**Background**

We make toys on our own lines, with hand assembly and a tool room. For the next gift season we need an astronaut toy robot for children from five years. It slides and walks on wheels in its boots. Parents compare such toys on the shelf, so it must look finished from every side and do something as soon as it is switched on.

**Goals**

- Stand 290 mm tall.
- Slide both ways at 150 mm/s or more, turn on the spot, and walk with legs that visibly stride while the body stays upright.
- Obey a phone over Bluetooth and hand gestures in front of the chest, and play sounds.
- Have a face that reads as a gold sun visor and glows when lit.
- Have arms that a child poses by hand: overhead, 60° out to the side, elbows bent by 40°. Every pose must hold.
- Drive for 30 minutes without a pause on one set of cells.
- Stay upright on an 8° slope in any arm pose.

**Constraints**

- 60,000 a year. Tooling is written off over three years.
- Factory cost of at most €12 without cells.
- At most 180 mm wide and 120 mm deep with arms hanging and feet together, to suit our display box, and at most 700 g with cells.
- Supply of 4.5 V from household cells that any shop sells.
- Smooth indoor floors and tables.
- With the body held, each knee must take 67 N forward or backward, both legs at once.
- EN 71-1 and EN IEC 62115. The cells must be reachable only with a tool, whatever fastens their cover must stay with it, and a blocked wheel must not overheat anything.

## Design

## What the brief asks of the drive

I design for 685 g, so the robot weighs 6.7 N. An 8° slope then takes 6.7 × sin 8° = 0.9 N. With 25 mm tyres, 150 mm/s means 115 rpm at the axle. Turning on the spot needs two independent drives, so each boot gets one.

The hardest load is the 67 N on each knee. The knee is 57 mm below the hip, and whatever links the legs has to sit close to the hip.

## Walking without leg motors

| Choice | Taken | Rejected, and why |
|---|---|---|
| What moves the legs | The boots drive in turns, and the legs follow | Hip motors: two more motors and gearboxes against a €12 aim |
| Leg | Parallelogram of thigh and link | Single hinge: at 16° a 98 mm sole would lift its toe by 27 mm |
| Reduction | Four spur stages | Worm: more friction, and it locks when a child pushes the robot |
| Cells | Three AA | Three AAA: lighter, but under half the charge |
| Leg coupling | Glass-filled nylon | Acetal: 73 MPa is above its yield |

Each thigh swings ±16° on a moulded journal of the pelvis. A link 11 mm behind it keeps the boot upright. At full stride the feet are 2 × 57 × sin 16° = 31 mm apart.

Two parallelograms alone would let the body swing forward over both boots. A rocker in the pelvis keeps the legs in opposite phase. Its balls engage the thighs 10 mm below the hip, so 67 N at a knee becomes 67 × 57 / 10 = 382 N at the ball. The arm is 3.6 mm thick. At 13 mm from its pivot it is 6.9 mm wide, which gives 382 × 5.5 / (3.6 × 6.9² / 6) = 73 MPa.

The body sinks as the feet part: 57 × (1 − cos 16°) = 2.2 mm. With about 0.4 kg above the legs (an estimate), that releases 8.7 mJ. A compression spring of 1.26 N/mm in each thigh works between thigh and link, which move 3.0 mm against each other. The pair stores 1.26 × 3.0² = 11 mJ, so the body's weight cannot spread the legs, and the drives' friction holds a stride. A slot round the hip shaft ends the stride.

## A gearbox inside a boot

A size 130 motor turns at about 6,300 rpm under load. The train is 27/12 × (27/10)³ = 44.3 : 1, which gives 142 rpm and 186 mm/s. With 1.1 mN m from the motor and 60 % efficiency, the axle gets 29 mN m, or 2.3 N at the tyres. One boot alone exceeds the 0.9 N of the slope, which matters because walking uses one at a time.

The gears have module 0.5. The three middle ones are the same piece and turn on 2 mm steel shafts. The train leans 30° forward from the axle, which puts the motor in the shin, just above the ankle. One gearbox serves both boots unmirrored.

Drive axle and idlers stand 56.5 mm apart. Two ribs reach 22.5 mm behind the axle, 1.3 mm above the floor, and catch the robot when it rocks back. The controller ramps to full speed in 0.25 s, which is 0.08 g.

## Arms that hold a pose

The arms have no motors. An arm weighs about 41 g (an estimate) with its centre some 70 mm from the shoulder, so it needs 0.03 N m to stay level. Rubber rings of 1.5 mm cord, squeezed to 1.2 mm, give friction at shoulder, elbow and wrist. I estimate 0.1 N m at the shoulder. Moulded stops limit the side lift to 70°, the elbow to 45° and the wrist to ±90°.

## Cells, boards and wires

The cells lie across the backpack at 15 mm pitch, which keeps the torso free for the arm hubs and the main board. The speaker, the slide switch and the mode button sit above them.

The main board carries the Bluetooth controller, the amplifier and two motor bridges. Each bridge limits its motor to 0.51 A, and the controller stops a motor that stays there for 0.5 s. A step-up converter keeps the controller alive while the motors pull the cells down. A resettable fuse and a MOSFET guard against shorts and reversed cells.

The gesture sensor looks through three ports in the chest. A black baffle keeps its two emitters from dazzling the receiver. Two white LEDs light the visor from behind.

Two thin wires run down each leg. They pass the hip 15.5 mm from its axis, through a slot that follows the swing. Notches in the gearbox frame keep that movement off the motor's solder tags. The backpack has one six-pole plug, which goes through a window in the back.

## Materials and processes

At 180,000 robots over three years, moulds pay for every plastic piece. The shells are therefore halves with walls of about 1.8 mm and flanks that lean 2° from the seam.

| Pieces | Material | Process |
|---|---|---|
| Shells except pelvis and inner thighs; soles, elbows, cuffs, hands, trim | ABS | Injection moulding; elbow, cuff and palm with a side core |
| Gears, wheels, gearbox, links, shoulder hubs | Acetal | Injection moulding; gears and wheels pin-gated, shoulder hubs with a side core |
| Rocker; pelvis and inner thighs, coloured white | PA6-GF30 | Injection moulding; rocker gated at one ball so that the fibres follow the arms |
| Visor, pod lenses | PC | Injection moulding; visor lacquered translucent gold |
| Tyres | TPE | Injection moulding |
| Axles; hip shaft | Steel C10C; 23MnB4 | Cold heading, knurling |
| Cell contacts | Brass C260 | Stamping, nickel plating |
| Springs | Spring steel | Coiling |
| Boards | FR4 | Etching, reflow |

Motors, speaker, switches, O-rings, dowels, nuts and screws are bought.

Glass fibres dull a surface. Whether the white of pelvis and inner thighs matches the ABS beside it is to be checked on moulded samples.

## Closing it up, and opening it again

1. Load motor, axle and gears into the gearbox frame, close it, press on the wheels and add the sole.
2. Close the thigh round link and spring, then the boot round drive and thigh.
3. Pass each leg's motor plug through its open half of the pelvis, close the pelvis round hip shaft and rocker, and screw on the legs.
4. Build each arm from the hand upward.
5. Lay legs, helmet and arms in the open chest, plug in the leads and screw on the back.
6. Screw on the pack's base, plug in the pack and screw it on. Add cells and door.

Torso screws go in from behind and boot screws from the inner side, so the front stays clean. The thigh pads are pressed on and can be prised off to reach the hip screws.

## Check against the brief

- **Height 290 mm:** met, 289.8 mm with the feet together.
- **180 × 120 mm:** met, some 178 × 104 mm over forearms, toes and switch knob with the arms hanging beside the thigh pads. The pads are at most 8.8 mm thick for this, so that an arm clears them at 6° of lift. The shoulder sits 53.5 mm from the middle, and the forearm's widest point 27.3 mm further out and 80.5 mm down: 2 × (53.5 + 27.3 × cos 6° + 80.5 × sin 6°) = 178 mm. Hanging about 20° forward, ahead of the pads, the arms need only some 162 × 106 mm.
- **700 g:** estimated at 685 g, with some 10 g for wires and board parts; to be weighed, as only 15 g are left.
- **150 mm/s:** 186 mm/s calculated; to be tested.
- **Turning, walking:** provided for; to be tested. There are no encoders, so a straight run depends on matched motors.
- **Phone, gestures, sound, glowing visor:** provided for; range, loudness and glow to be tested.
- **Action at switch-on:** not shown; the controller's program must light the visor or play a sound at once.
- **Finished from every side:** open screw wells remain at the back and on the inner sides of the boots; to be judged on a sample, and plugged if they show too much.
- **Arm movement:** met, 70° out to the side for the 60° asked, 45° at the elbow for 40°, and overhead because the shoulder's swing has no stop. An arm must be lifted slightly sideways to swing past the thigh pad.
- **Holding poses:** to be tested; ring friction varies.
- **30 minutes:** 0.9 A × 0.5 h = 0.45 Ah; to be tested.
- **8° slope:** estimated at 9° in the worst pose, both arms straight back; to be tested. That is at rest: setting off uphill at 0.08 g acts like some 4° more, or 12° in all. The controller's ramp must therefore grow from 0.25 s to about 1.1 s, which uses up the 1° in hand.
- **67 N at each knee:** to be tested. The rocker should hold. Its pin presses on the pelvis's forks with 382 / (5 × 1.9) = 40 MPa, about the yield of ABS, and its balls press on small spots of the inner thighs with 382 N each. Pelvis and inner thighs are therefore of the rocker's glass-filled nylon, which bears some 100 MPa even when moist. A small spot gives way at about three times that, so a ball should sink in until it rests on 382 / (3 × 100) = 1.3 mm², which is less than 0.1 mm deep. Whether the dents stay that small is to be tested with 67 N at each knee.
- **4.5 V:** met with three AA cells.
- **Smooth floors:** suited to them; 1.3 mm under the heel rules out carpet.
- **Standards:** the door needs a screwdriver and keeps its two screws. The blocked-wheel cut-off and the rest are to be tested.
- **60,000 a year:** moulded and stamped pieces suit it; line time to be tested. The 68 screws are the price of shells that open again.
- **€12:** not costed; moulds, pieces, bought parts and assembly time must be priced before tools are ordered. Two motors, passive limbs and drives, elbows and hands shared by both sides serve it. The 22 handed shell halves work against it.

An arm levered hard against its stop has no load figure yet, and should be tried early.

design.py (build123d, millimetres) builds the pieces and their assembly, and ends with product, the parts list, where each made piece names the folder of its shop programs. Its other words: bodies: what moves as one, the first standing still; joins: how the copies of a body hold; joints: a tree, each at 0 in the pose drawn; holds_by: the pair that keeps a setting, or hand, or load; stops: copies that meet at the end of a range; loops: pins that close a linkage; couples: gears, screws, belts and cables; rolls: how it runs on the floor; springs: their two ends; cables: drawn only; order: each copy with the way it comes from, and how far; show: about six seconds of the product at work; along: threaded on before the wire is fixed; yearly: how many are made in a year; spec: the ratings, loads, sizes and flows of such a product; drives: what moves each axis; tools: tool points with their payload. Part 1 of 4:

FILE: design.py
"""A 290 mm toy robot that slides and walks on wheels in its boots. It faces -y; its left is +x."""
import math
from bisect import bisect
from functools import cache
from itertools import accumulate

from build123d import *


# ---------------------------------------------------------------- Skeleton and pose
# Trunk and leg sizes hold for the upright stance, on the left side. Each thigh swings between hip and knee; shin and foot are one boot, which stays upright.
WALL = 1.8
DRAFT = 0.8  # degrees, on ribs, seats and cut ends
FLANK_DRAFT, END_DRAFT = 0.035, 0.02  # slopes of the shells' flanks and ends
LEG_Y, HIP_Z, KNEE_Z = 3, 147, 90
THIGH = HIP_Z - KNEE_Z
THIGH_SEAM, BOOT_SEAM = 33, 38
SHOULDER_X, SHOULDER_Z = 53.5, 221
ELBOW_X, ELBOW_Z = 7.5, -42.5  # from the shoulder's centre
STRIDE, STRIDE_MOST = 14, 16
SWING = {"Left": 62, "Right": 24}
LIFT, LIFT_MOST = {"Left": 6, "Right": 13}, 70
BEND, BEND_MOST = {"Left": 24, "Right": 29}, 45
TWIST_MOST = 90

# ---------------------------------------------------------------- Outer shapes
# A row is (station, from, to, height, corners, fullness): a half section that stands on the seam plane.
# Corners are the shares of half width and height that are cut off: one figure, or two for each corner.
ROUND = 0.59
# Torso rows: height, half width, depth, corners, fullness
CHEST = [(156, 31, 23.3, (0.7, 0.6), 0.7), (166, 32, 24.6, (0.68, 0.58), 0.7), (177, 32.5, 26.8, (0.62, 0.55), 0.7), (190, 35.3, 29.3, (0.54, 0.48), 0.7),
         (199, 38, 31, (0.48, 0.44), 0.72), (205, 38.8, 34.5, (0.45, 0.42), 0.75), (214, 38.8, 37, (0.3, 0.3), 0.8), (226, 38.8, 37, (0.14, 0.16), 0.8),
         (246, 38.4, 37, (0.14, 0.16), 0.8), (253, 36.6, 37, (0.14, 0.16), 0.8), (258, 33.5, 37, (0.14, 0.16), 0.8)]
BREAST = (-33.8, 205), (-30, 229)  # the flat of the breast plate, seen from the side
FACET = (23, -33.2, 209), (27, -30.2, 229), (38.5, -24, 232)  # the flat beside it
YOKE = BREAST[1], (-2, 254.5)  # the slope that carries the collar
BACK = [(156, 31, 20, 0.55), (166, 32, 20, 0.5), (177, 32.5, 20, 0.45), (190, 35.3, 20, 0.4), (199, 38, 20, 0.35), (205, 38.8, 20, 0.33), (226, 38.8, 20, 0.33),
        (246, 38.4, 20, 0.33), (253, 36.6, 20, 0.33), (256.3, 34.6, 20, 0.35)]
WAIST = [(0, 159.3), (9, 160), (14, 163), (20, 166), (29.5, 175), (38, 174.7)]  # the seam between torso and pelvis
# Pelvis rows: height, front, back, half width, corners
PELVIS = [(129, -5, 10, 10.5, 0.5), (131, -10, 14, 13.3, 0.48), (135.5, -15.5, 19, 14.8, (0.45, 0.5, 0.25, 0.35)), (142.5, -20.2, 21.5, 15.2, (0.42, 0.55, 0.16, 0.3)),
          (149, -22.4, 22, 15.4, (0.42, 0.58, 0.16, 0.3)), (153, -23, 21.8, 18.5, (0.48, 0.62, 0.3, 0.45)), (160, -23.7, 20.8, 26.5, (0.6, 0.68, 0.45, 0.55)),
          (166, -24.6, 20.6, 33.6, (0.62, 0.68, 0.5, 0.55)), (169, -25.1, 20.5, 33.8, (0.62, 0.68, 0.5, 0.53)), (180, -27.3, 20.4, 32.6, (0.6, 0.62, 0.42, 0.45)), (186, -28.5, 20.4, 32, (0.6, 0.62, 0.42, 0.45))]
# Thigh rows: height, front, back, inner depth, outer depth
THIGH_ROWS = [(101.5, -14, 20.8, 12.5, 17), (106, -15.5, 22.3, 16.5, 18.5), (113, -17, 23.5, 20.5, 19.5), (122, -18, 24.3, 22, 19.5), (128, -18, 24.3, 19.6, 19.5),
              (134, -17.5, 24, 16.8, 19), (143, -15.5, 23.3, 16.4, 17.5), (149, -13, 22.3, 14, 16), (155, -9, 19.5, 7.5, 14), (159, -4.5, 14.5, 3.6, 12), (161, -1, 9, 2, 10)]
THIGH_CORNERS = 0.47, 0.27  # inner and outer half
PAD_FOOT, PAD_SLOPE = (47, 104), 0.155  # the flat on the outer thigh that carries the pad: x and z of its foot, and how it leans in
PAD = [(104.5, 13, 2), (107, 15.7, 4), (114, 17, 7.3), (119, 17.5, 8.3), (122, 17.8, 6.8), (128, 17.8, 8.8), (131, 17.6, 7), (137, 16.8, 8.2),
       (140, 16.2, 6.3), (148, 13.8, 5), (155, 9.5, 3), (159.3, 4.5, 1.5)]  # height, half width, thickness, which sets how close the arms hang
# Shin rows: height, front, back, inner depth, outer depth
SHIN = [(29, -10, 33, 23, 22), (38, -17.5, 36, 26, 23.5), (51, -27.5, 37.5, 28.5, 25.5), (62, -32, 36.5, 29, 25.5), (74, -32.3, 33, 28.5, 23.5), (84, -30.5, 27.5, 26.3, 19.3),
        (90.5, -28.6, 23.5, 23.8, 17.3), (96.5, -26.5, 21.5, 19.5, 15.3)]
SHIN_CORNERS = (0.38, 0.38, 0.4, 0.45), (0.26, 0.3, 0.4, 0.43)  # inner and outer half
TOE_MARK = (-43.2, 27.4)
KNEE_STEP = -21.5, 91.5  # above this height the shin plate steps back to the knee
KNEE_EAR, KNEE_EAR_FACE = [(-8.5, 90, 6), (-3.5, 79.5, 6), (9.5, 79.5, 6), (13.5, 91, 6), (3, 103.5, 4.5)], (22, 17.8)  # outline; depth of the inner and outer face
KNEE_SCOOP, KNEE_SCOOP_FLOOR = [(-3, 104), (-5, 76.5, 5), (14, 76.5, 9), (25, 91), (25, 104)], 20.5  # round the inner ear
INSTEP, INSTEP_FRONT, INSTEP_DEPTH = 39.6, -14, (23.5, 21)  # the channel between shin and foot: its top, and the neck in it
ANKLE_RING_D, ANKLE_RING_FLOOR = 34.4, 25  # sunk round the inner ankle cover
GROOVE_W, GROOVE_T = 1, 0.45
CALF_LINE = [(-3.4, 79), (-5.7, 68), (-2.4, 57), (5, 44.5)]  # on the inner shin
TOE_LINE = [(-30, 17), (-54, 27)]  # under the toe cap
TOE = (0.3, 0.45, 0.36, 0.35)
FOOT = [(8, -50, 45.8, 33.6, TOE), (13, -50, 45.6, 33, TOE), (22, -48.8, 44.3, 29.3, TOE), (29, -44.5, 40.5, 26.3, (0.24, 0.36, 0.35, 0.4)), (33.5, -37.5, 36.5, 24.6, (0.18, 0.28, 0.35, 0.5)),
        (36, -24, 33, 22, (0.18, 0.28, 0.35, 0.5)), (37, -13, 30, 19, 0.3)]
SOLE = [(1.5, -45.5, 41, 30, TOE), (4.5, -49, 44.3, 33, TOE), (9.5, -51, 46, 34.1, TOE), (16, -51.4, 46.3, 34.4, TOE), (27, -51.7, 46.7, 34.7, TOE)]
WELT, WELT_BAND = [(-56, 25.5), (-21, 11), (50, 13)], (2.2, 0.4)  # the top edge of the sole, seen from the side; height and relief of the band under it
ANKLE, ANKLE_FACE, DISC_D = (8, 30.5), (29.5, 28.8), 21  # centre; depth of the inner and outer cover
CALF = [(15, [(-22, 53, 6), (-8, 40, 6), (24, 41, 6), (24, 73, 6), (9, 86, 6), (-20, 81, 6)]),
        (30, [(-1, 55, 2), (2, 51, 2), (10, 51, 2), (11, 66, 2), (8, 70, 2), (0, 69, 2)])]  # the guard on the outer shin: depth and outline of its foot and crown
# Shoulder block rows: across, bottom, top, depth
BLOCK_CORNERS = (0.5, 0.55, 0.62, 0.6)
BLOCK = [(-14.1, -26.5, 25.5, 23.3), (-4.5, -26.5, 25, 23.3), (-3, -26, 24.5, 22.8), (-2, -24.5, 23, 21.5)]
CREST = [(-13.3, 14), (-13.2, 29.4, 1), (-3.8, 29.4, 1.5), (-2.5, 14)], 11  # outline and half length of the ridge on the block
DOME_R, DOME_SLOT_END, DOME_SLOT_FLOOR = 20, 58, 18.6  # past the arm's stop the slot runs on as a channel
UPPER_ARM = [(-50, -4, 19.5, 12, ROUND), (-42.5, -5.4, 20.6, 12.6, 0.53), (-36, -5.5, 21.2, 12.8, 0.53), (-31.5, -4.8, 21.5, 12.8, 0.53), (-27, -0.6, 21.8, 12.4, 0.53),
             (-20, 1.5, 22.2, 11.5, 0.53), (-13, 8, 22.4, 9, ROUND), (-9, 14, 22, 5, ROUND)]
FOREARM = [(-67, 16.2), (-57, 17.3), (-49, 18.6), (-38, 19.8), (-27, 18.3), (-18.5, 15.2), (-16.5, 14.5), (-13.5, 13)]  # below the elbow: station, half width
FOREARM_BAND = [(12.5, -13.9), (13.8, -14.1), (14.1, -15), (14.8, -15.2), (15.3, -16.7), (13.6, -17.1)]  # radius and station of the ridges at its top
CUFF_TOP = [(-24, -56), (-13, -52.5), (-6, -49.5), (6, -49.5), (13, -52.5), (24, -59)]
CUFF_RIM = [(-24, -58.5), (-12, -57.5), (-3, -58.5), (6, -57.5), (14, -58), (24, -63)]
HAND = [(-69.3, 13.6, 7.5, 7.4), (-67, 13.6, 8.3, 8.3), (-61, 13.2, 8.3, 9.2), (-55, 12.2, 7.4, 9), (-50.5, 10.3, 6.4, 7.5)]  # station, half width, depth of palm and of plate
HAND_RAKE = 0.2  # of the seam between them
HELMET_AT, HELMET_R = (0, -9, 260.5), 29.3
VISOR_AT, VISOR_R = (0, -13.5, 261), 27.6
WINDOW, WINDOW_FLOOR = [(261.2, 26.9), (265.2, 28.5)], -13.5  # height and radius of the brow's and the chin's arc
HELMET_RIM = [(0, 220), (-31.7, 220), (-19.8, 249), (-16.1, 295), (0, 295)]  # seen from the side
EAR_X, EAR_H, EAR_FRONT = (23, 29.6), 8.5, -26
HELMET_BACK = [(-29.1, 4, ROUND), (-27.5, 10, ROUND), (-24, 16, ROUND), (-18, 22, ROUND), (-10, 26, 0.62), (0, 28, 0.62), (10, 29.3, 0.58), (18, 30.3, 0.47),
               (24, 29.5, 0.4), (27.5, 26.5, 0.4), (29.1, 20, 0.42)]  # above the centre, depth, corners
PACK = [(170, 28, 0.84), (172.5, 33.5, 0.95), (176, 36, 1), (186, 38.2, 1), (215, 39.6, 1), (230, 40.6, 1), (245, 42.5, 1), (255, 40.5, 1), (261, 34.5, 0.93), (263.5, 27, 0.8)]  # height, half width, share of the depth
PACK_RIM_Y, PACK_RIM = 27.8, 2.4  # ahead of this rim the pack's base steps in
PACK_FRONT, PACK_SEAM, PACK_REAR = 20.3, 31, 50

# ---------------------------------------------------------------- Screws and seats
SCREW_D, SCREW_L, PIVOT_SCREW_L = 2.3, 8, 12
PILOT_D, CLEAR_D, WELL_D = 1.82, 2.5, 5.2
POST_D, WELL_POST_D, COLLAR_D = 5.4, 7.9, 6.3
SPIGOT_D, SPIGOT_L, SEAT = 4.8, 1.2, 1.8
PLAY, CORD, SQUEEZED = 0.2, 1.5, 1.2  # running fit; cord of the friction rings, free and fitted
PEG_D, PEG_HOLE_D = 3, 3.1

# ---------------------------------------------------------------- Wheel drive, with x counted from the boot's seam
WHEEL_D, HUB_D, WHEEL_W, WHEEL_X, AXLE_Y = 25, 19, 6, 13.5, 26.5
IDLER_D, IDLER_W, IDLER_X, IDLER_Y = 14, 5, 7.3, -30
AXLE_Z, IDLER_Z = WHEEL_D / 2, IDLER_D / 2
SHAFT_D, SHAFT_L, PRESS_D, PINION_BORE, GEAR_BORE = 2, 14, 1.97, 1.94, 2.1
AXLE_D, RUN_D, AXLE_COLLAR, HUB_FLOOR = 2.4, 2.55, (4, 1), 1  # the axles' ends are SHAFT_D, and stop on the floors of the wheels' bores
MODULE, MOTOR_TEETH, SMALL_TEETH, LARGE_TEETH, SHIFT, BACKLASH = 0.5, 12, 10, 27, 0.3, 0.08
CENTRES = MODULE * (SMALL_TEETH + LARGE_TEETH) / 2  # backlash and the bores' play take up the tolerance
TRAIN_LEAN, GEAR_W, GEAR_STEP, PINION_W, FIRST_GEAR_X = 30, 2.4, 2.9, 3.2, -14
AXLE_GEAR_X, PIN_LEAD = FIRST_GEAR_X + 3 * GEAR_STEP, 0.3
MOTOR_PINION_W, PINION_FLOOR, GATE_RING = 4, 0.8, 3.8
SHAFT_X = [-17, -15, -12]  # where the shafts of the three cluster gears begin, from the motor down
FRAME_T, COVER_X, COVER_T = 2, -16, 1.4
COVER_LOW_X, COVER_STEP = 0.4 - WHEEL_X, 14.2  # the cover steps in behind the wheel
MOTOR_D, MOTOR_FLAT, MOTOR_L, MOTOR_X, MOTOR_BOSS_D, ARMATURE_D = 20, 15, 25, -4.5, 10, 12.6  # size 130
CRADLE_RIBS = (-5.7, 5.7)  # from the motor's axis, along the train
CASE = [(-9, -8.6, 8), (-9, 8.6, 8), (47.3, 12.4, 4), (47.3, -12.4, 4)]  # along and across the gear train
CASE_SCREWS = [(8, -13), (51, 0)]
FRAME_EYES = [(-32.5, 24.5), (29, 41)]
WIRE_NOTCHES, WIRE_NOTCH_W = [(-0.5, 69), (3.5, 69)], 1  # they keep the legs' motion off the motor's solder tags
SOLE_SCREWS, SOLE_SCREW_X, SOLE_POST_Z, SOLE_T = (-15, 35.5), 5.5, 10, 1.6
SKID_X, SKID_Y, SKID_Z = 10, (37.5, 49), 1.3  # ribs under and behind the heel, which catch the robot when it rocks back

# ---------------------------------------------------------------- Legs and pelvis
LINK_OFFSET, LINK_T, LINK_W, EYE_D, EYE_LEAD = 11, 3, 5.2, 7.4, 0.5
PIN_EYE_D = 6.4  # the link's lower eye, which clears the thigh's tongue through the whole stride
LINK_Y = LEG_Y + LINK_OFFSET
LINK_PIN_D, LINK_PIN_L, LINK_POST_D = 3, 24, 6.2  # dowel pin ISO 2338, seated in both halves of the boot
HIP_SHAFT_D, HIP_SHAFT_L, HIP_SHAFT_SEAT, HIP_SHAFT_LEAD = 4.5, 75, 12.3, 0.8
JOURNAL_D, JOURNAL_END_D, JOURNAL_END = 10, 6, 35.7
KNEE_D, TONGUE_X, KNEE_BORES = 7.9, 8, (8.35, 8.15)  # inner and outer bore: each 0.15 over the drafted post in it
SHIN_SCREW, THIGH_SCREWS, PAD_PEGS, PAD_PEG_L = (-23.5, 73), [(-7, 111), (-7, 131)], (113, 133), 6
PELVIS_SCREWS = [(-5.2, 146), (10.5, 156)]
ROCKER_Z, ROCKER_ARM, ROCKER_BALL, ROCKER_PIN, ROCKER_T, ROCKER_HUB = 137, 18.5, 5.5, 5, 3.6, 6.8
ROCKER = [(0, 7.4), (15, 2.85), (ROCKER_ARM, 1.4)]
SHELF_T, SHELF_END, FORK_W, ROCKER_WAY = 2, 11.5, 11.4, 11.8  # shelf and step that bear the rocker's pin, their forks, and its way out of the pelvis
HIP_WIRES_R, HIP_WIRES_ANGLE = 15.5, -50  # from the hip's axis
HIP_WIRES = LEG_Y + HIP_WIRES_R * math.cos(math.radians(HIP_WIRES_ANGLE)), HIP_Z + HIP_WIRES_R * math.sin(math.radians(HIP_WIRES_ANGLE))
PLUG_SLOT, PLUG_HOLE_D = 4, 5.9  # they pass the motor lead's plug, a JST ZHR-2 of 4.5 x 3.4
LEG_SPRING_WIRE, LEG_SPRING_D, LEG_SPRING_COILS, LEG_SPRING_FREE = 0.6, 5.4, 9.5, 17.5  # 1.26 N/mm: 5.7 N standing, 1.9 and 9.5 N at the stride's stops
SPRING_SEAT, SPRING_WINDOW, SPRING_WINDOW_W, WINDOW_BAR = (116.7, 118.5), (113.5, 131.5), 6, 1.7  # heights of the thigh's ledge and of the link's window

# ---------------------------------------------------------------- Torso, helmet and backpack
PORT_Z, PORT_PITCH, PORT_D, MIDDLE_PORT_D = 211.5, 10.2, 6, 6.6
WAIST_SCREWS, NECK_SCREWS, YOKE_SCREWS = [[(s * x, z) for s in (-1, 1)] for x, z in ((12, 177.5), (8, 225.5), (29, 239))]
TAB_T = 1.6  # of the plates by which pelvis and helmet are clamped
COLLAR, COLLAR_T = [(19, 229.3, 6), (27.5, 241, 12), (31.4, 251)], 1.3
COLLAR_PEGS = [(-17, 233), (17, 233)]
HELMET_SCREWS = [(0, 281), (-15, 247), (15, 247)]
POD_X, POD_BASE = 31.4, [(-26.2, 5.8, 1.5), (-22.5, 8, 3), (-13, 8.2, 3), (-9.2, 6.3, 1.5)]
POD = [(-25.5, 6.3, 8), (-20, 7.4, 8.2), (-14, 8, 7.8), (-11.5, 7.4, 6.6), (-9.7, 6, 3.6)]  # station, half height, width
LENS = [(POD_X - 1, -5.2), (POD_X + 6.5, -3.4, 1.8), (POD_X + 6.5, 3.4, 1.8), (POD_X - 1, 5.2)]
POD_KEY = (-23, 9)  # front end and height of the pocket in the ear
BOARD_T, BAFFLE_T = 1.6, 1.2
RECEIVER, RECEIVER_H, RECEIVER_LENS = (8.4, 5.4), 5.4, 1  # room for the infrared receiver (Everlight IRM-H6) and its legs; its lens lies above its middle
# Pin 1 of the sockets on their boards: JST PH, and the smaller JST ZH for the motors; the pack's is on the main board's rear face
SOCKETS = {"pack": (-8.5, 12), "lamp": (8, 14.5), "Left motor": (3, -15), "Right motor": (-5, -15), "sensor": (-19, -14.5)}
SENSOR_SOCKET, LAMP_SOCKET, PH_PITCH, ZH_PITCH = (4, -10), (-1, -5), 2, 1.5
MAIN_BOARD, MAIN_AT, MAIN_HOLES = (-29, 29, -19, 19), (8, 202), [(x, y) for x in (-25.5, 25.5) for y in (-15.5, 15.5)]
SENSOR_BOARD, SENSOR_Y, SENSOR_HOLES = (-23, 23, -14, 6), -20.4, [(-19.5, 0), (19.5, 0)]
LAMP_BOARD, LAMP_AT, LAMP_HOLES = (-17, 17, -9, 9), (0, 264), [(-13.5, 0), (13.5, 0)]
PACK_MOUNTS, PACK_MOUNT_T = [(-12, 192), (12, 192), (0, 213)], 2.4
PLUG_WINDOW = [(x, z, 2) for x, z in ((-21.5, 205), (-5.5, 205), (-5.5, 219.5), (-21.5, 219.5))]  # in back and pack base, behind the pack's socket
PACK_SCREWS = [(s * x, z) for x, z in ((33.4, 196), (33.4, 232.5)) for s in (-1, 1)]
CELL_D, CELL_L, CELL_PITCH, CELL_Y, CELL_Z = 14.3, 50.3, 15, 40.5, 202  # IEC LR6 (AA)
BAY_X, BAY_Z, BAY_FLOOR = 28, (177.3, 224.6), 33.3
CONTACT_T, CONTACT_H, CONTACT_W, CONTACT_TAB, CONTACT_FOOT, CONTACT_LUG = 0.5, 12, 11, 3.5, 5.7, 0.35
CONTACT_HOLE_D, CONTACT_HOLE_Y, CELL_SPRING_WIRE, CELL_SPRING_D, CELL_SPRING_FREE = 1.5, -4, 0.5, 5, 8
PIP_D, PIP_H = 2.8, 0.5  # embossed: it meets a plus pole, or centres a spring
DOOR_T, DOOR_SLIDE, DOOR_SCREWS, DOOR_TABS = 1.6, 1.6, [(-21, 229), (21, 229)], (-13, 13)
DOOR_SCREW_D, DOOR_SCREW_L, DOOR_WAIST_D, DOOR_THREAD_L, DOOR_BOSS_D, DOOR_BOSS_Y = 2.5, 8, 1.7, 2.4, 5.4, 47  # captive screws M2.5
NUT_Y, NUT_FLATS, NUT_H, NUT_WALL = 42.1, 5, 2, 1.2  # ISO 4032 M2.5
SPEAKER_D, SPEAKER_H, SPEAKER_Z, RETAINER_Y, RETAINER_T, RETAINER_SCREW_X = 27, 5, 244, 41.5, 2.2, 18.3
SWITCH_X, SWITCH_BODY, SWITCH_TRAVEL, KNOB = 26.5, (5.8, 11.6, 6.7), 3, 3
BUTTON_X, BUTTON_D, BUTTON_SEAT, KEY_BODY, KEY_TRAVEL = -26.5, 4.4, 5, (6, 3.6), 0.25

# ---------------------------------------------------------------- Arms
VENT_X, VENTS = (-11.8, -6.4), (-3.8, -1, 1.8, 4.6)
ELBOW_R, BAND_R, BAND_TOP = 10.3, 12.5, -6  # the black ball and the band below it
ELBOW_MOUTH = {-1: ((0, -5.5), (-12.7, 3.7)), 1: ((0, -5.55), (12.7, -6.2))}  # the ends of the upper arm's halves, which stop the band
FINGER_PITCH, FINGER_T, CURL_R, CURL, PALM_END = 6.4, 5.4, 6.6, 72, -71.2
# Thumb rows: station, back, face, half width
THUMB = [(-75.3, -7.6, -5, 2), (-74, -9, -5, 3.5), (-70, -11.2, -6.9, 4.5), (-66, -11.7, -7.4, 4.5), (-62, -11.2, -7, 3.3), (-58.5, -10.6, -7, 2.9)]
THUMB_AT, THUMB_OPEN, THUMB_EYE_D, THUMB_EYE_W = (-8.4, -57.3), 45, 5.6, 6.9
THUMB_PAD_X, THUMB_PAD, THUMB_SLOT, LUG_T = -6.7, (-60.8, -52.4), (-59.8, -54.8), 2.6  # on the palm: face and length of the pad that stops it both ways, the slot, the lugs
THUMB_PIN_D, THUMB_PIN_L, LUG_BORE, THUMB_BORE = 2, 12, 1.98, 2.1  # the pin's knurl bites in the lug that it enters last
THUMB_CORD, THUMB_SQUEEZED = 1, 0.66  # of the friction ring between eye and lug
HUB_JOURNAL_D, HUB_RING_D, HUB_FLANGE_D, HUB_KEY, HUB_BORE = 13.2, 11, 18, 12.6, 7
HUB_X = (33.7, 35.2, 36, 38.1, 39.4, 41.55, 42.8)  # inner flange, journal, groove, journal, key, outer flange
NECK, NECK_Y, DISC_R, PIVOT_RING_D = (-84, -35), 4.3, 17, 5
SHOULDER_SCREWS, UPPER_ARM_SCREWS, FOREARM_SCREWS = [(-9, 17), (-9, -19)], [(13.5, -24), (4.5, -28)], [(-9.5, -32), (9.5, -32)]
TRUNNION_D, TRUNNION_END, ELBOW_FACE, ELBOW_KEY = 5, 11.2, 8, 19.6
WRIST_D, WRIST_RING_D, WRIST_FLANGE_D, WRIST_LUG, WRIST_RIB = 9.2, 7, 13, 3.6, (-44.1, -41.4)
CUFF_RIB, SLEEVE_R = (-49, -47.8), 15.5
HAND_SCREW = (0, -63.8)


# ---------------------------------------------------------------- Sculpted bodies


def full_row(row):
    corners = row[4] if isinstance(row[4], tuple) else (row[4],)
    return (*row[:4], *(corners * 4)[:4], row[5] if len(row) > 5 else 0.64)


def flowing(rows, step=0.2):
    """Close rows on curves that pass through the given ones and never overshoot them."""
    rates = [[(v - u) / (b[0] - a[0]) for u, v in zip(a, b)] for a, b in zip(rows, rows[1:])]
    inner = [[2 * p * q / (p + q) if p * q > 0 else 0 for p, q in zip(a, b)] for a, b in zip(rates, rates[1:])]
    slopes, out = [rates[0], *inner, rates[-1]], []
    for a, b, p, q in zip(rows, rows[1:], slopes, slopes[1:]):
        h = b[0] - a[0]
        count = max(round(h / step), 2)
        for t in (i / count for i in range(count)):
            out.append([(1 + 2 * t) * (1 - t) ** 2 * u + t * (1 - t) ** 2 * h * m + t * t * (3 - 2 * t) * v + t * t * (t - 1) * h * n for u, v, m, n in zip(a, b, p, q)])
    return out + [list(rows[-1])]


def hollowed(rows, wall, closed):
    """The rows of the room inside: it stops short of a closed end and runs past an open one."""
    out = []
    for k, row in enumerate(rows):
        if closed[0] and row[0] < rows[0][0] + wall or closed[1] and row[0] > rows[-1][0] - wall:
            continue
        near = [(r, math.sqrt(wall ** 2 - (r[0] - row[0]) ** 2)) for r in rows[max(k - 20, 0):k + 21] if abs(r[0] - row[0]) < wall]
        low, high, top = max(r[1] + w for r, w in near), min(r[2] - w for r, w in near), min(r[3] - w for r, w in near)
        if high - low > 2 and top > 1:
            out.append([row[0], low, high, top, *row[4:]])
    past = lambda a, b: [u + (u - v) * 0.6 / abs(a[0] - b[0]) for u, v in zip(a, b)]
    return [past(out[0], out[1])] * (not closed[0]) + out + [past(out[-1], out[-2])] * (not closed[1])


def spaced(rows, pitch):
    """Rows at even distances along the surface."""
    run = [0, *accumulate(math.hypot(b[0] - a[0], max(abs(b[i] - a[i]) for i in (1, 2, 3))) for a, b in zip(rows, rows[1:]))]
    count, out = max(round(run[-1] / pitch), 5), []
    for s in (run[-1] * i / count for i in range(count + 1)):
        k = min(bisect(run, s), len(rows) - 1)
        t = (s - run[k - 1]) / (run[k] - run[k - 1])
        out.append([u + (v - u) * t for u, v in zip(rows[k - 1], rows[k])])
    return out


def arch(row, spot, lean, foot):
    """The curve of one half section; its flanks lean in for draft and start at the height foot."""
    _, low, high, top, low_u, low_h, high_u, high_h, full = row
    mid, half = (low + high) / 2, (high - low) / 2
    corners = [(low, top * (1 - low_h)), (low + half * low_u, top), (high - half * high_u, top), (high, top * (1 - high_h))]
    between = [(low, foot), *(((a[0] + b[0]) / 2, (a[1] + b[1]) / 2) for a, b in zip(corners, corners[1:])), (high, foot)]
    poles = [(m[0] + (c[0] - m[0]) * full, m[1] + (c[1] - m[1]) * full) for k, c in enumerate(corners) for m in between[k:k + 2]]
    poles = [(mid + (u - mid) * (1 - min(lean / half, 0.4 / top) * h), h) for u, h in (between[0], *poles, between[-1])]
    return Edge.make_bspline([spot(u, h) for u, h in poles], [0] * 4 + [1, 1, 2, 2, 3, 3] + [4] * 4, 3)


def sculpted(rows, axes, side, wall=0.0, closed=(True, True), seam=0.0, pitch=3.5, foot=0.4, rake=0.0, crown=END_DRAFT):
    """A smooth body through rows. axes names the ways of station, width and height; side 1 or -1 gives that half of it,
    drafted from the seam and reaching a little past it, and 0 the whole. With wall: the room inside. rake: the slope of the seam; crown: that of the ends."""
    fine = flowing([full_row(r) for r in rows])
    rows = spaced(hollowed(fine, wall, closed) if wall else fine, pitch)
    first, last, wires = rows[0][0], rows[-1][0], []
    for k, row in enumerate(rows):
        a, b = rows[max(k - 1, 0)], rows[min(k + 1, len(rows) - 1)]
        steep = min(math.hypot(1, max(abs(b[1] - a[1]), abs(b[2] - a[2])) / (b[0] - a[0])), 3)
        share = (row[0] - first) / (last - first)
        tilt = crown * (closed[0] * (1 - share) - closed[1] * share) * abs(side)
        spot = lambda way: lambda u, h: Vector(**{name.upper(): v for name, v in zip(axes, (row[0] + tilt * h, u, seam + rake * row[0] + way * h))})
        if side:
            curve = arch(row, spot(side), FLANK_DRAFT * steep, -foot - wall / 4)
            wires.append(Wire([curve, Edge.make_line(curve @ 1, curve @ 0)]))
        else:
            wires.append(Wire([arch(row, spot(way), 0, 0) for way in (1, -1)]))
    return Solid.make_loft(wires)


def rod(at, way, d, length, draft=0.0):
    """A round bar from at along way; with draft it widens on its way."""
    plane, far = Plane(at, z_dir=way), d / 2 + length * math.tan(math.radians(draft))
    return Solid.make_cone(d / 2, far, length, plane) if draft else Solid.make_cylinder(d / 2, length, plane)


def lifted(axis, level, point):
    """A point of a plane square to the axis: (y, z) for x, (x, z) for y, (x, y) for z."""
    coordinates = list(point)
    coordinates.insert("xyz".index(axis), level)
    return Vector(*coordinates)


def grown(points, by):
    """A polygon with every side moved outward."""
    turn = math.copysign(1, sum(a[0] * b[1] - b[0] * a[1] for a, b in zip(points, [*points[1:], points[0]])))
    out = []
    for a, b, c in zip([points[-1], *points], points, [*points[1:], points[0]]):
        m, n = (Vector(q[1] - p[1], p[0] - q[0]).normalized() * turn for p, q in ((a, b), (b, c)))
        shift = (m + n) * (by / (1 + m.dot(n)))
        out.append((b[0] + shift.X, b[1] + shift.Y, *(r + by if r + by > 0.2 else 0.2 for r in b[2:])))
    return out


def outline(axis, level, points):
    """A closed wire through (u, v) or (u, v, corner radius)."""
    spots, ends = [lifted(axis, level, p[:2]) for p in points], []
    for k, p in enumerate(points):
        back, on = ((spots[i] - spots[k]).normalized() for i in (k - 1, (k + 1) % len(points)))
        half = math.radians(back.get_angle(on)) / 2
        r = p[2] if len(p) > 2 else 0
        crown = (back + on).normalized() * (r / math.sin(half) - r) if r else Vector()
        ends.append((spots[k] + back * (r / math.tan(half)), spots[k] + crown, spots[k] + on * (r / math.tan(half)), r))
    edges = []
    for (a, m, b, r), after in zip(ends, [*ends[1:], ends[0]]):
        edges += ([Edge.make_three_point_arc(a, m, b)] if r else []) + [Edge.make_line(b, after[0])]
    return Wire(edges)


def prism(axis, start, end, points, draft=0.0):
    """An outline drawn along an axis from start to end; with draft it widens on its way."""
    if draft:
        far = grown(points, abs(end - start) * math.tan(math.radians(draft)))
        return Solid.make_loft([outline(axis, start, points), outline(axis, end, far)], ruled=True)
    return Solid.extrude(Face(outline(axis, start, points)), lifted(axis, end - start, (0, 0)))


def drawn_both(axis, reach, points, draft):
    """An outline drawn both ways from the plane through the origin; with draft it narrows on its way."""
    far = grown(points, -reach * math.tan(math.radians(draft)))
    return Solid.make_loft([outline(axis, -reach, far), outline(axis, 0, points), outline(axis, reach, far)], ruled=True)


def oblong(u0, u1, v0, v1, r=0):
    return [(u, v, r) if r else (u, v) for u, v in ((u0, v0), (u1, v0), (u1, v1), (u0, v1))]


def both(points):
    """An outline from its right half."""
    return [*points, *((-p[0], *p[1:]) for p in points[::-1] if p[0])]


def polar(centre, r, angle):
    return centre[0] + r * math.cos(math.radians(angle)), centre[1] + r * math.sin(math.radians(angle))


def hexagon(r):
    return [polar((0, 0), r, 90 + 60 * k) for k in range(6)]


def about(x, z, size, over=0.0):
    return oblong(x - size[0] / 2 - over, x + size[0] / 2 + over, z - size[1] / 2 - over, z + size[1] / 2 + over)


def ball(at, r, way=(0, 1, 0), seam=(0, 0, -1)):
    return Solid.make_sphere(r, Plane(at, x_dir=seam, z_dir=way))


def beyond(at, way, size=400):
    """All that lies on that side of a plane."""
    return Solid.make_box(size, size, size / 2).moved(Plane(at, z_dir=way).location * Pos(-size / 2, -size / 2, 0))


def sector(centre, r, start, end, steps=6):
    """An outline from the centre round an arc."""
    return [centre, *(polar(centre, r, start + (end - start) * k / steps) for k in range(steps + 1))]


def way_of(axis, side):
    return lifted(axis, side, (0, 0))


def pin(axis, start, end, at, d, draft=0.0):
    """A round bar along an axis, d across at start."""
    return rod(lifted(axis, start, at), way_of(axis, math.copysign(1, end - start)), d, abs(end - start), draft)


def past_seam(axis, seam, side):
    """All that lies on the other side of a half's seam."""
    return beyond(lifted(axis, seam, (0, 0 if axis == "z" else 100)), way_of(axis, -side), 600)


def room(skin, features):
    """The room inside a shell, less the posts and ribs that stand in it."""
    return skin.cut(*features)


def mirrored(piece):
    with BuildPart() as part:
        add(piece.mirror(Plane.YZ))
    return part.part


class Screwed:
    """Screws along an axis that draw two halves together: posts with pilot holes and spigots in the half on pilot_side, wells in the other.
    gap: the room that is left between the posts for a plate that they clamp; bore: how far the pilot is opened to clear a longer screw."""

    def __init__(self, axis, seam, pilot_side, points, gap=0.0, post_d=None, bore=0.0):
        self.axis, self.seam, self.side, self.points, self.gap, self.bore = axis, seam, pilot_side, points, gap, bore
        self.post_d = post_d or (COLLAR_D if gap else POST_D)
        self.tip = -gap / 2 - SPIGOT_L

    def pins(self, start, end, d, draft):
        return [pin(self.axis, self.seam + self.side * start, self.seam + self.side * end, p, d, draft) for p in self.points]

    def posts(self, side):
        way = side * self.side
        return self.pins(way * (self.gap / 2 or -2), way * 45, self.post_d if way > 0 else WELL_POST_D, 0.55)

    def spigots(self, side):
        return self.pins(self.tip, self.gap / 2 + 0.7, SPIGOT_D, 0.55) if side == self.side else []

    def holes(self, side, skin):
        if side != self.side:
            return self.pins(self.tip, 1, SPIGOT_D + 0.15, 0.55) + self.pins(self.tip - SEAT, -50, WELL_D, 0.55) + self.pins(self.tip - SEAT - 0.5, self.tip + 0.5, CLEAR_D, 0)
        holes, way = [], way_of(self.axis, side)
        for p in self.points:
            mouth = lifted(self.axis, self.seam + side * self.tip, p)
            reach = max((hit - mouth).dot(way) for hit, _ in skin.find_intersection_points(Axis(mouth, way)))
            holes.append(rod(mouth - way * 0.1, way, PILOT_D, min(max(reach - 2.8, SCREW_L - SEAT + 0.7), max(20, 19 + self.bore)), -0.55))
        return holes + (self.pins(self.tip - 0.1, self.tip + self.bore, CLEAR_D - 0.1, 0) if self.bore else [])

    def places(self):
        return [Plane(lifted(self.axis, self.seam + self.side * (self.tip - SEAT), p), z_dir=way_of(self.axis, -self.side)).location for p in self.points]


def screw_at(axis, level, point, side):
    """The place of a screw whose head looks toward side."""
    return Plane(lifted(axis, level, point), z_dir=way_of(axis, side)).location


BOOT_FIXINGS = [Screwed("x", BOOT_SEAM, 1, [SHIN_SCREW]), Screwed("x", BOOT_SEAM, 1, [(LEG_Y, KNEE_Z)], post_d=KNEE_D), Screwed("x", BOOT_SEAM, 1, FRAME_EYES, FRAME_T)]
THIGH_FIXING = Screwed("x", THIGH_SEAM, -1, THIGH_SCREWS)
PELVIS_FIXING = Screwed("x", 0, 1, PELVIS_SCREWS)
TORSO_FIXINGS = [Screwed("y", 0, -1, WAIST_SCREWS + NECK_SCREWS, TAB_T), Screwed("y", 0, -1, YOKE_SCREWS)]
HELMET_FIXING = Screwed("y", HELMET_AT[1], -1, HELMET_SCREWS)
PACK_FIXING = Screwed("y", PACK_SEAM, -1, PACK_SCREWS)
SHOULDER_FIXING = Screwed("y", 0, -1, SHOULDER_SCREWS)
LIFT_FIXING = Screwed("y", 0, -1, [(0, 0)], 2 * (NECK_Y + SQUEEZED), WELL_POST_D, PIVOT_SCREW_L - SCREW_L)
UPPER_ARM_FIXING = Screwed("y", 0, -1, UPPER_ARM_SCREWS)
FOREARM_FIXING = Screwed("y", 0, -1, FOREARM_SCREWS)
HAND_FIXING = Screwed("x", (HAND[-1][0] - HAND_SCREW[1]) * HAND_RAKE, 1, [HAND_SCREW])


# ---------------------------------------------------------------- Boots
def below_welt(lift=0.0):
    return drawn_both("x", 45, [*((y, z + lift) for y, z in WELT), (WELT[-1][0], -5), (WELT[0][0], -5)], DRAFT)


def shin_skin(side, wall=0.0):
    return sculpted([(z, front, back, depths[side > 0], SHIN_CORNERS[side > 0], 0.8) for z, front, back, *depths in SHIN], "zyx", side, wall, seam=BOOT_SEAM, pitch=4)


def foot_skin(side, wall=0.0):
    return sculpted(FOOT, "zyx", side, wall, (False, True), BOOT_SEAM, 3.5, 1.2, crown=0.05)


def groove(side, line, under):
    """A line seen from the side, sunk as far as the skin under it."""
    steps = [(Vector(*b) - Vector(*a)).normalized() for a, b in zip(line, line[1:])]
    across = [Vector(m.Y + n.Y, -m.X - n.X) * (GROOVE_W / 2 / (1 + m.dot(n))) for m, n in zip([steps[0], *steps], [*steps, steps[-1]])]
    edges = [(y + s * n.X, z + s * n.Y) for s in (1, -1) for (y, z), n in list(zip(line, across))[::s]]
    return prism("x", BOOT_SEAM - side * 0.2, BOOT_SEAM + side * 36, grown(edges, -0.2), 0.6).cut(under)


def boot_skin(side, wall=0.0):
    """Shin and foot in one, with knee ear and ankle cover and, on the outer side, the calf guard."""
    outer, x = side > 0, lambda depth: BOOT_SEAM + side * depth
    shin, foot = shin_skin(side, wall), foot_skin(side, wall)
    if not wall:
        foot = foot.cut(groove(side, TOE_LINE, foot_skin(side, GROOVE_T)))
        shin = shin if outer else shin.cut(groove(side, CALF_LINE, shin_skin(side, GROOVE_T)))
    step_y, step_z = KNEE_STEP[0] + wall, KNEE_STEP[1] - wall
    shin = shin.cut(Solid.make_loft([outline("x", x(depth), [(-45, step_z - drop), (step_y + back, step_z - drop), (step_y + back + 1, 105), (-45, 105)])
                                     for depth, drop, back in ((-2, 0, -0.3), (30, 1.5, 6.5))], ruled=True))
    neck = prism("z", 20, 50, [(x(depth), y, *r) for depth, y, *r in grown([(-5, INSTEP_FRONT - 0.2), (INSTEP_DEPTH[outer], INSTEP_FRONT + 0.8, 7), (INSTEP_DEPTH[outer], 8), (-5, 8)], -wall)])
    shin = shin.cut(prism("x", x(-2), x(32), grown(oblong(-45, -6, 25, INSTEP), wall), DRAFT).cut(neck))
    body = shin.fuse(foot)
    if not outer:
        body = body.cut(prism("x", x(KNEE_SCOOP_FLOOR - wall), x(32), grown(KNEE_SCOOP, wall), 3), pin("x", x(ANKLE_RING_FLOOR - wall), x(36), ANKLE, ANKLE_RING_D + 2 * wall, 2))
    face, r = ANKLE_FACE[outer] - wall, DISC_D / 2 + 1.5 - 0.45 * wall
    profile = [(face, 0), (face, r), (23.5 - wall * 0.7, 16.8 - wall * 0.75), (10, 17.4 - wall), (10, 0)]
    extras = [Solid.revolve(Face(outline("y", ANKLE[0], [(x(depth), ANKLE[1] - r) for depth, r in profile])), 360, Axis((0, *ANKLE), (1, 0, 0))),
              prism("x", x(KNEE_EAR_FACE[outer] - wall), x(1), grown(KNEE_EAR, -wall - 0.3), 1)]
    if outer:
        extras.append(Solid.make_loft([outline("x", x(depth - wall), grown(shape, -wall * 0.4)) for depth, shape in CALF], ruled=True))
    return body.fuse(*extras)


def boot_half(side):
    x = lambda depth: BOOT_SEAM + side * depth
    skin, link_at = boot_skin(side), (LINK_Y, KNEE_Z)
    slot_end = THIGH_SEAM + side * (TONGUE_X + PLAY)
    link_face, pin_end = THIGH_SEAM + side * (LINK_T / 2 + PLAY), THIGH_SEAM + side * (LINK_PIN_L / 2 + PLAY)
    with BuildPart() as part:
        add(skin)
        # Toe lozenge and the ankle's button
        with BuildSketch(Plane((BOOT_SEAM, *TOE_MARK), x_dir=(side, 0, 0), z_dir=(0, side, 0))):
            with BuildLine():
                Polyline((9.5, 0), (-1, 0), (-1, 3.3), (6.6, 2.95))
                RadiusArc((6.6, 2.95), (9.5, 0), 3.1)
            make_face()
        revolve(axis=Axis((0, *TOE_MARK), (1, 0, 0)))
        if side < 0:
            add(pin("x", x(ANKLE_FACE[0] + 1), x(ANKLE_FACE[0] - 0.5), ANKLE, DISC_D - 2, 45))
        else:
            add(prism("x", x(CALF[1][0] + 1), x(CALF[1][0] - 0.5), oblong(2, 8, 58, 66.5, 1), 20))
        # The posts of knee and link pin are webbed to the top wall, along their load
        link_post = pin("x", link_face, x(30), link_at, LINK_POST_D, 0.55)
        inside = [link_post, *(post for fixing in BOOT_FIXINGS for post in fixing.posts(side))]
        inside += [prism("x", slot_end, x(30), oblong(y - half, y + half, low, 102), 0.55) for y, half, low in ((LEG_Y, 1.2, KNEE_Z), (LINK_Y, 1, KNEE_Z - 7))]
        add(room(boot_skin(side, WALL), inside), mode=Mode.SUBTRACT)
        add([past_seam("x", BOOT_SEAM, side), below_welt(0.05).moved(Pos(BOOT_SEAM, 0, 0))], mode=Mode.SUBTRACT)
        # The mouth for the thigh's tongue and the link
        add(prism("x", slot_end, x(-3), oblong(-10.5, LINK_Y + 4.8, KNEE_Z + 4.3, 110), 0.55), mode=Mode.SUBTRACT)
        if side > 0:
            add([link_post & beyond((x(1), *link_at), (-1, 0, 0)), *(spigot for fixing in BOOT_FIXINGS for spigot in fixing.spigots(side))])
            add(pin("x", x(ANKLE_FACE[1]), x(36), ANKLE, DISC_D + 0.3, 10), mode=Mode.SUBTRACT)
            add([pin("x", x(25), x(32), ANKLE, PEG_HOLE_D), pin("x", link_face, x(11), link_at, 2, -0.55)], mode=Mode.SUBTRACT)
        add([pin("x", link_face - side, pin_end, link_at, LINK_PIN_D + 0.03), pin("x", link_face + side * EYE_LEAD, link_face - side * 0.1, link_at, LINK_PIN_D + 0.03, 30)], mode=Mode.SUBTRACT)
        add([hole for fixing in BOOT_FIXINGS for hole in fixing.holes(side, skin)], mode=Mode.SUBTRACT)
    return part.part


@cache
def make_left_outer_boot():
    return boot_half(1)


@cache
def make_left_inner_boot():
    return boot_half(-1)


def make_right_outer_boot():
    return mirrored(make_left_outer_boot())


def make_right_inner_boot():
    return mirrored(make_left_inner_boot())


def make_ankle_disc():
    with BuildPart() as part:
        with BuildSketch(Plane.XZ):
            Polygon((0, -3), (PEG_D / 2 - 0.3, -3), (PEG_D / 2, -2.5), (PEG_D / 2, 0), (DISC_D / 2, 0), (DISC_D / 2, 0.9), (DISC_D / 2 - 1.2, 1.5), (0, 1.7), align=None)
        revolve(axis=Axis.Z)
    return part.part


def make_sole():
    skin = lambda wall: sculpted(SOLE, "zyx", 0, wall, (wall > 1, False) if wall else (True, True), pitch=3)
    with BuildPart() as treads:
        for y, reach, angles in ((-8, 60, (-48, -37, -25, -12, 12, 25, 37, 48)), (12, 45, (140, 155, 171, 189, 205, 220))):
            for angle in angles:
                top = 8.5 + 12 * max(math.cos(math.radians(angle * 1.55)), 0) * (y < 0)
                add(prism("z", top, 0, oblong(-1.7, 1.7, -reach, -22), 3).moved(Pos(0, y, 0) * Rot(0, 0, angle)))
        add(prism("z", 30, 0, oblong(-0.25, 0.25, -60, -40), 0.6))  # the seam
        add(sculpted([(z - 0.01, a + 0.8, b - 0.8, w - 0.8, c) for z, a, b, w, c in [(-1, *SOLE[0][1:]), *SOLE[1:], (32, *SOLE[-1][1:])]], "zyx", 0, pitch=3), mode=Mode.SUBTRACT)
    posts, (band, relief) = [(SOLE_SCREW_X, y) for y in SOLE_SCREWS], WELT_BAND
    with BuildPart() as part:
        add(sculpted([(z, a - relief, b + relief, w + relief, c) for z, a, b, w, c in SOLE[1:]], "zyx", 0, pitch=3).cut(below_welt(-band)))
        add([skin(0), *(prism("z", SKID_Z, WELT[-1][1] + 1, oblong(s * SKID_X - 0.7, s * SKID_X + 0.7, *SKID_Y, 0.6), 2) for s in (-1, 1))])
        add(room(skin(2.2).moved(Pos(0, 0, SOLE_T - 2.2)), [pin("z", SOLE_POST_Z, 0, p, POST_D, 1) for p in posts]), mode=Mode.SUBTRACT)
        add(below_welt(), mode=Mode.INTERSECT)
        add(treads.part, mode=Mode.SUBTRACT)
        with BuildSketch():
            with Locations(*((s * (WHEEL_X + WHEEL_W / 2), AXLE_Y) for s in (-1, 1))):
                RectangleRounded(WHEEL_W + 2, 19.5, 1)
            with Locations(*((s * (IDLER_X + IDLER_W / 2), IDLER_Y) for s in (-1, 1))):
                RectangleRounded(IDLER_W + 2, 13.5, 1)
        extrude(amount=4, mode=Mode.SUBTRACT)
        add([pin("z", SOLE_POST_Z + 0.1, 2.8, p, PILOT_D, -0.55) for p in posts], mode=Mode.SUBTRACT)
    return part.part


# ---------------------------------------------------------------- Wheel drive
def on_train(along, across=0.0):
    """y and z of a point of the gear train, which leans forward from the axle."""
    lean = math.radians(TRAIN_LEAN)
    return AXLE_Y - along * math.sin(lean) + across * math.cos(lean), AXLE_Z + along * math.cos(lean) + across * math.sin(lean)


def train_outline(points):
    return [(*on_train(*p[:2]), *p[2:]) for p in points]

def train_place(x, along):
    """z along the shafts, x up the train."""
    lean = math.radians(TRAIN_LEAN)
    return Plane((x, *on_train(along)), x_dir=(0, -math.sin(lean), math.cos(lean)), z_dir=(1, 0, 0)).location


MOTOR_ALONG = 4 * CENTRES + MODULE * (MOTOR_TEETH - SMALL_TEETH) / 2
CLUSTERS = [(FIRST_GEAR_X + k * GEAR_STEP, (3 - k) * CENTRES) for k in range(3)]  # face of the wheel, place on the train


def motor_section(x, over=0.0):
    """The motor's round section with two flats."""
    r, flat = MOTOR_D / 2 + over, MOTOR_FLAT / 2 + over
    w = math.sqrt(r * r - flat * flat)
    spot = lambda along, across: Vector(x, *on_train(MOTOR_ALONG + along, across))
    return Wire([edge for s in (1, -1) for edge in (Edge.make_line(spot(s * flat, -s * w), spot(s * flat, s * w)),
                                                    Edge.make_three_point_arc(spot(s * flat, s * w), spot(0, s * r), spot(-s * flat, s * w)))])


def wire_notch(at, way):
    """It opens outward and down, so that the wire is laid in from the side and a pull seats it."""
    half = WIRE_NOTCH_W / 2
    slot = prism("x", -2, 2, [(-half, -half, 0.45), (2.2, -half), (6, -half - 1.4), (6, half + 1.4), (2.2, half), (-half, half, 0.45)])
    return slot.moved(Pos(0, *at) * Rot(way * 60 - 90, 0, 0))


def make_gearbox_frame():
    face, motor_end = FRAME_T / 2, MOTOR_X + MOTOR_L
    (front_y, front_z), (rear_y, rear_z) = FRAME_EYES
    (first_y, notch_z), (second_y, _) = WIRE_NOTCHES
    plate = [(IDLER_Y - 5, 3.6, 3), (32, 3.6, 2), (38.5, 8, 1), (38.5, 15, 1), (31, 26, 3), (rear_y + 4.3, rear_z + 3, 3), (22, 50, 3), (*on_train(48, 13), 3),
             (*on_train(56.5, 0), 3), (*on_train(48, -13), 3), (-4, 30, 4), (front_y - 5.5, front_z + 4.3, 3.5)]
    with BuildPart() as part:
        add([prism("x", -face, face, plate), prism("x", -face, face, oblong(first_y - 2.8, second_y + 2.8, 57, notch_z + 3, 2))])
        add([wire_notch(at, way) for at, way in zip(WIRE_NOTCHES, (-1, 1))], mode=Mode.SUBTRACT)
        add(Solid.make_loft([motor_section(0, 1.9), motor_section(motor_end, 1.6), motor_section(motor_end + 1.6, 0.2)], ruled=True))
        add([pin("x", WHEEL_X - 0.3, 0, (AXLE_Y, AXLE_Z), 5.6, 1), pin("x", AXLE_GEAR_X + GEAR_W + AXLE_COLLAR[1] + PLAY, 0, (AXLE_Y, AXLE_Z), 5)])
        add([pin("x", s * (IDLER_X - 0.3), s * 0.5, (IDLER_Y, IDLER_Z), 5.2, 1) for s in (-1, 1)])
        add([pin("x", x + GEAR_W + PINION_W + PLAY, 0, on_train(along), 3.95, 0.55) for x, along in CLUSTERS])
        add(pin("x", SHAFT_X[2] + SHAFT_L + 1.4, 0, on_train(CLUSTERS[2][1]), 4.4))
        add([pin("x", 7, 0, on_train(*p), POST_D - 0.4, 1) for p in CASE_SCREWS])
        add([prism("x", SOLE_SCREW_X + 3, 0, oblong(y - 2.8, y + 2.8, SOLE_POST_Z + 0.08, SOLE_POST_Z + SEAT - 0.08), 0.55) for y in SOLE_SCREWS])
        # Motor pocket, with the slot for its terminals and the seat of its rear bearing
        add([Solid.make_loft([motor_section(motor_end, 0.04), motor_section(-9, 0.32)], ruled=True), pin("x", motor_end - 1, 30, on_train(MOTOR_ALONG), MOTOR_BOSS_D + 0.05)], mode=Mode.SUBTRACT)
        add(prism("x", motor_end, -3, train_outline(oblong(MOTOR_ALONG + 6, MOTOR_ALONG + 10.2, -4.8, 4.8)), 0.55), mode=Mode.SUBTRACT)
        add(prism("x", -3, 3, [(IDLER_Y + 5, 13, 2), (-4, 15, 2), (-6, 25, 2), (IDLER_Y + 5, 23.5, 2)]), mode=Mode.SUBTRACT)
        add([pin("x", WHEEL_X, -4, (AXLE_Y, AXLE_Z), RUN_D, 0.55), pin("x", IDLER_X, -10, (IDLER_Y, IDLER_Z), RUN_D, 0.55)], mode=Mode.SUBTRACT)
        add([pin("x", start + SHAFT_L + PLAY, -12, on_train(along), SHAFT_D + 0.03, 0.55) for start, (_, along) in zip(SHAFT_X, CLUSTERS)], mode=Mode.SUBTRACT)
        add([pin("x", -2, 8, on_train(*p), PILOT_D + 0.03, -0.55) for p in CASE_SCREWS] + [pin("x", -2, 2, p, SPIGOT_D + 0.2) for p in FRAME_EYES], mode=Mode.SUBTRACT)
        add([prism("z", SOLE_POST_Z - 1, SOLE_POST_Z + 3, oblong(SOLE_SCREW_X - CLEAR_D / 2, 15, y - CLEAR_D / 2, y + CLEAR_D / 2, 1.2)) for y in SOLE_SCREWS], mode=Mode.SUBTRACT)
    return part.part


def make_gearbox_cover():
    rim, floor, case = -FRAME_T / 2, COVER_X + COVER_T, train_outline(CASE)
    step = lambda wall: prism("x", COVER_LOW_X + wall, COVER_X - 1, train_outline(oblong(-15, COVER_STEP + wall, -15, 15)), 1)
    posts = [pin("x", x - PLAY, COVER_X, on_train(along), 3.6, 0.55) for x, along in CLUSTERS]
    posts += [pin("x", MOTOR_X, COVER_X, on_train(MOTOR_ALONG, s * 7), 3, 0.55) for s in (-1, 1)]
    posts.append(pin("x", -11, COVER_X, (AXLE_Y, AXLE_Z), 4.8, 0.55))
    # Four ribs centre the front of the motor's can, without play, and so set the first mesh
    can = Solid.make_loft([motor_section(COVER_X - 1, -0.12), motor_section(rim - 1, 0.025), motor_section(rim, 0.6)], ruled=True)
    posts += [prism("x", rim - 0.3, COVER_X, train_outline(oblong(MOTOR_ALONG + at - 0.5, MOTOR_ALONG + at + 0.5, -14, 14)), 0.55).cut(can) for at in CRADLE_RIBS]
    with BuildPart() as part:
        add(prism("x", rim, COVER_X, case, -0.6).cut(step(0)))
        add([prism("x", rim, rim - SEAT, train_outline(oblong(a - 4.5 * (a > 45) - 3, a + 3, b - 3, b + 3 + 2.5 * (b < 0), 2.6))) for a, b in CASE_SCREWS])
        add([pin("x", -WHEEL_X + 0.2, COVER_LOW_X + 0.5, (AXLE_Y, AXLE_Z), 5), pin("x", SHAFT_X[0] - 1.3, COVER_X + 0.5, on_train(CLUSTERS[0][1]), 4.4)])
        add(room(prism("x", rim + 1, floor, grown(case, -1.2), -0.6), [step(COVER_T), *posts]), mode=Mode.SUBTRACT)
        add([pin("x", start - PLAY, -5, on_train(along), SHAFT_D + 0.03, 0.55) for start, (_, along) in zip(SHAFT_X, CLUSTERS)], mode=Mode.SUBTRACT)
        add([pin("x", -WHEEL_X, -5, (AXLE_Y, AXLE_Z), RUN_D, 0.55)] + [pin("x", -4, 0, on_train(*p), CLEAR_D) for p in CASE_SCREWS], mode=Mode.SUBTRACT)
    return part.part


def gear_face(teeth, shift, turn=0.0):
    """Involute teeth of 20 degrees; one of them stands at the angle turn."""
    pressure, pitch = math.radians(20), MODULE * teeth / 2
    base, tip, root = pitch * math.cos(pressure), pitch + MODULE * (1 + shift), pitch - MODULE * (1.25 - shift)
    involute = lambda a: math.tan(a) - a
    thick = MODULE * (math.pi / 2 + 2 * shift * math.tan(pressure)) - BACKLASH / 2
    half = lambda r: math.degrees(thick / (2 * pitch) + involute(pressure) - involute(math.acos(min(base / r, 1))))
    low, edges = max(base, root), []
    for middle in (turn + k * 360 / teeth for k in range(teeth)):
        spot = lambda r, s, at=middle: Vector(*polar((0, 0), r, at + s * half(r)))
        for s in (-1, 1):
            edges.append(Edge.make_three_point_arc(spot(low, s), spot((low + tip) / 2, s), spot(tip, s)))
            if low > root:
                edges.append(Edge.make_line(spot(root, s), spot(low, s)))
        edges += [Edge.make_line(spot(tip, -1), spot(tip, 1)), Edge.make_line(spot(root, 1), spot(root, -1, middle + 360 / teeth))]
    return Face(Wire(edges))


def lead_in(level, d):
    """The chamfer of a bore's upper mouth."""
    return pin("z", level - PIN_LEAD, level + 0.1, (0, 0), d, 30)


def make_pinion():
    """It is pressed on until the motor's shaft meets the floor of its bore."""
    with BuildPart() as part:
        extrude(gear_face(MOTOR_TEETH, SHIFT, 180 / MOTOR_TEETH), MOTOR_PINION_W, dir=(0, 0, 1))
        add([pin("z", PINION_FLOOR, MOTOR_PINION_W, (0, 0), PINION_BORE), lead_in(MOTOR_PINION_W, PINION_BORE)], mode=Mode.SUBTRACT)
    return part.part


def make_cluster_gear():
    with BuildPart() as part:
        extrude(gear_face(LARGE_TEETH, -SHIFT), GEAR_W, dir=(0, 0, 1))
        extrude(gear_face(SMALL_TEETH, SHIFT, 180 / SMALL_TEETH), GEAR_W + PINION_W, dir=(0, 0, 1))
        Hole(GEAR_BORE / 2)
        add(lead_in(GEAR_W + PINION_W, GEAR_BORE), mode=Mode.SUBTRACT)
    return part.part


def make_axle_gear():
    """It passes the wheel's knurl freely, and is pressed over its own to the axle's collar."""
    bore = AXLE_D - 0.03
    with BuildPart() as part:
        extrude(gear_face(LARGE_TEETH, -SHIFT), GEAR_W, dir=(0, 0, 1))
        add(pin("z", -5.4, 0, (0, 0), 4, 0.55))
        Hole(bore / 2)
        add(lead_in(GEAR_W, bore), mode=Mode.SUBTRACT)
    return part.part


def dished_wheel(outer, width, flange=0.0):
    """Hub with a blind bore, web and rim, with the web on the side toward the gearbox."""
    bore, r, floor = PRESS_D / 2, outer / 2, width - HUB_FLOOR
    rim = [(r - 0.1, width), (r, 1), (r + flange, 1), (r + flange, 0)] if flange else [(r - 0.4, width), (r, 2.9), (r, 0)]
    with BuildPart() as part:
        with BuildSketch(Plane.XZ):
            Polygon((bore + 0.3, 0), (bore, 0.4), (bore, floor), (0, floor), (0, width), (2.4, width), (2.5, 1.6), (r - 1.6, 1.6), (r - 1.5, width), *rim, align=None)
        revolve(axis=Axis.Z)
    return part.part


def make_wheel():
    return dished_wheel(HUB_D, WHEEL_W, 1)


def make_idler():
    return dished_wheel(IDLER_D, IDLER_W)


def make_tyre():
    with BuildPart() as part:
        with BuildSketch(Plane.XZ):
            Polygon((HUB_D / 2 - 0.25, 1), (WHEEL_D / 2, 1), (WHEEL_D / 2, 3.9), (WHEEL_D / 2 - 0.4, WHEEL_W), (HUB_D / 2 - 0.35, WHEEL_W), align=None)
        revolve(axis=Axis.Z)
    return part.part


def axle_profile(hub_x, hub_w, collar_x=None):
    """Radius and station: the journal is thicker than the ends, so that their knurls pass the bearings and the gear."""
    r, end = SHAFT_D / 2, hub_x + hub_w - HUB_FLOOR
    half = [(AXLE_D / 2, hub_x - 0.2), (r, hub_x + 0.2), (r, end - PIN_LEAD), (r - PIN_LEAD, end), (0, end)]
    d, t = AXLE_COLLAR
    collar = [] if collar_x is None else [(AXLE_D / 2, collar_x), (d / 2, collar_x), (d / 2, collar_x + t), (AXLE_D / 2, collar_x + t)]
    return [*((u, -v) for u, v in half[::-1]), *collar, *half]


DRIVE_AXLE, IDLER_AXLE = axle_profile(WHEEL_X, WHEEL_W, AXLE_GEAR_X + GEAR_W), axle_profile(IDLER_X, IDLER_W)
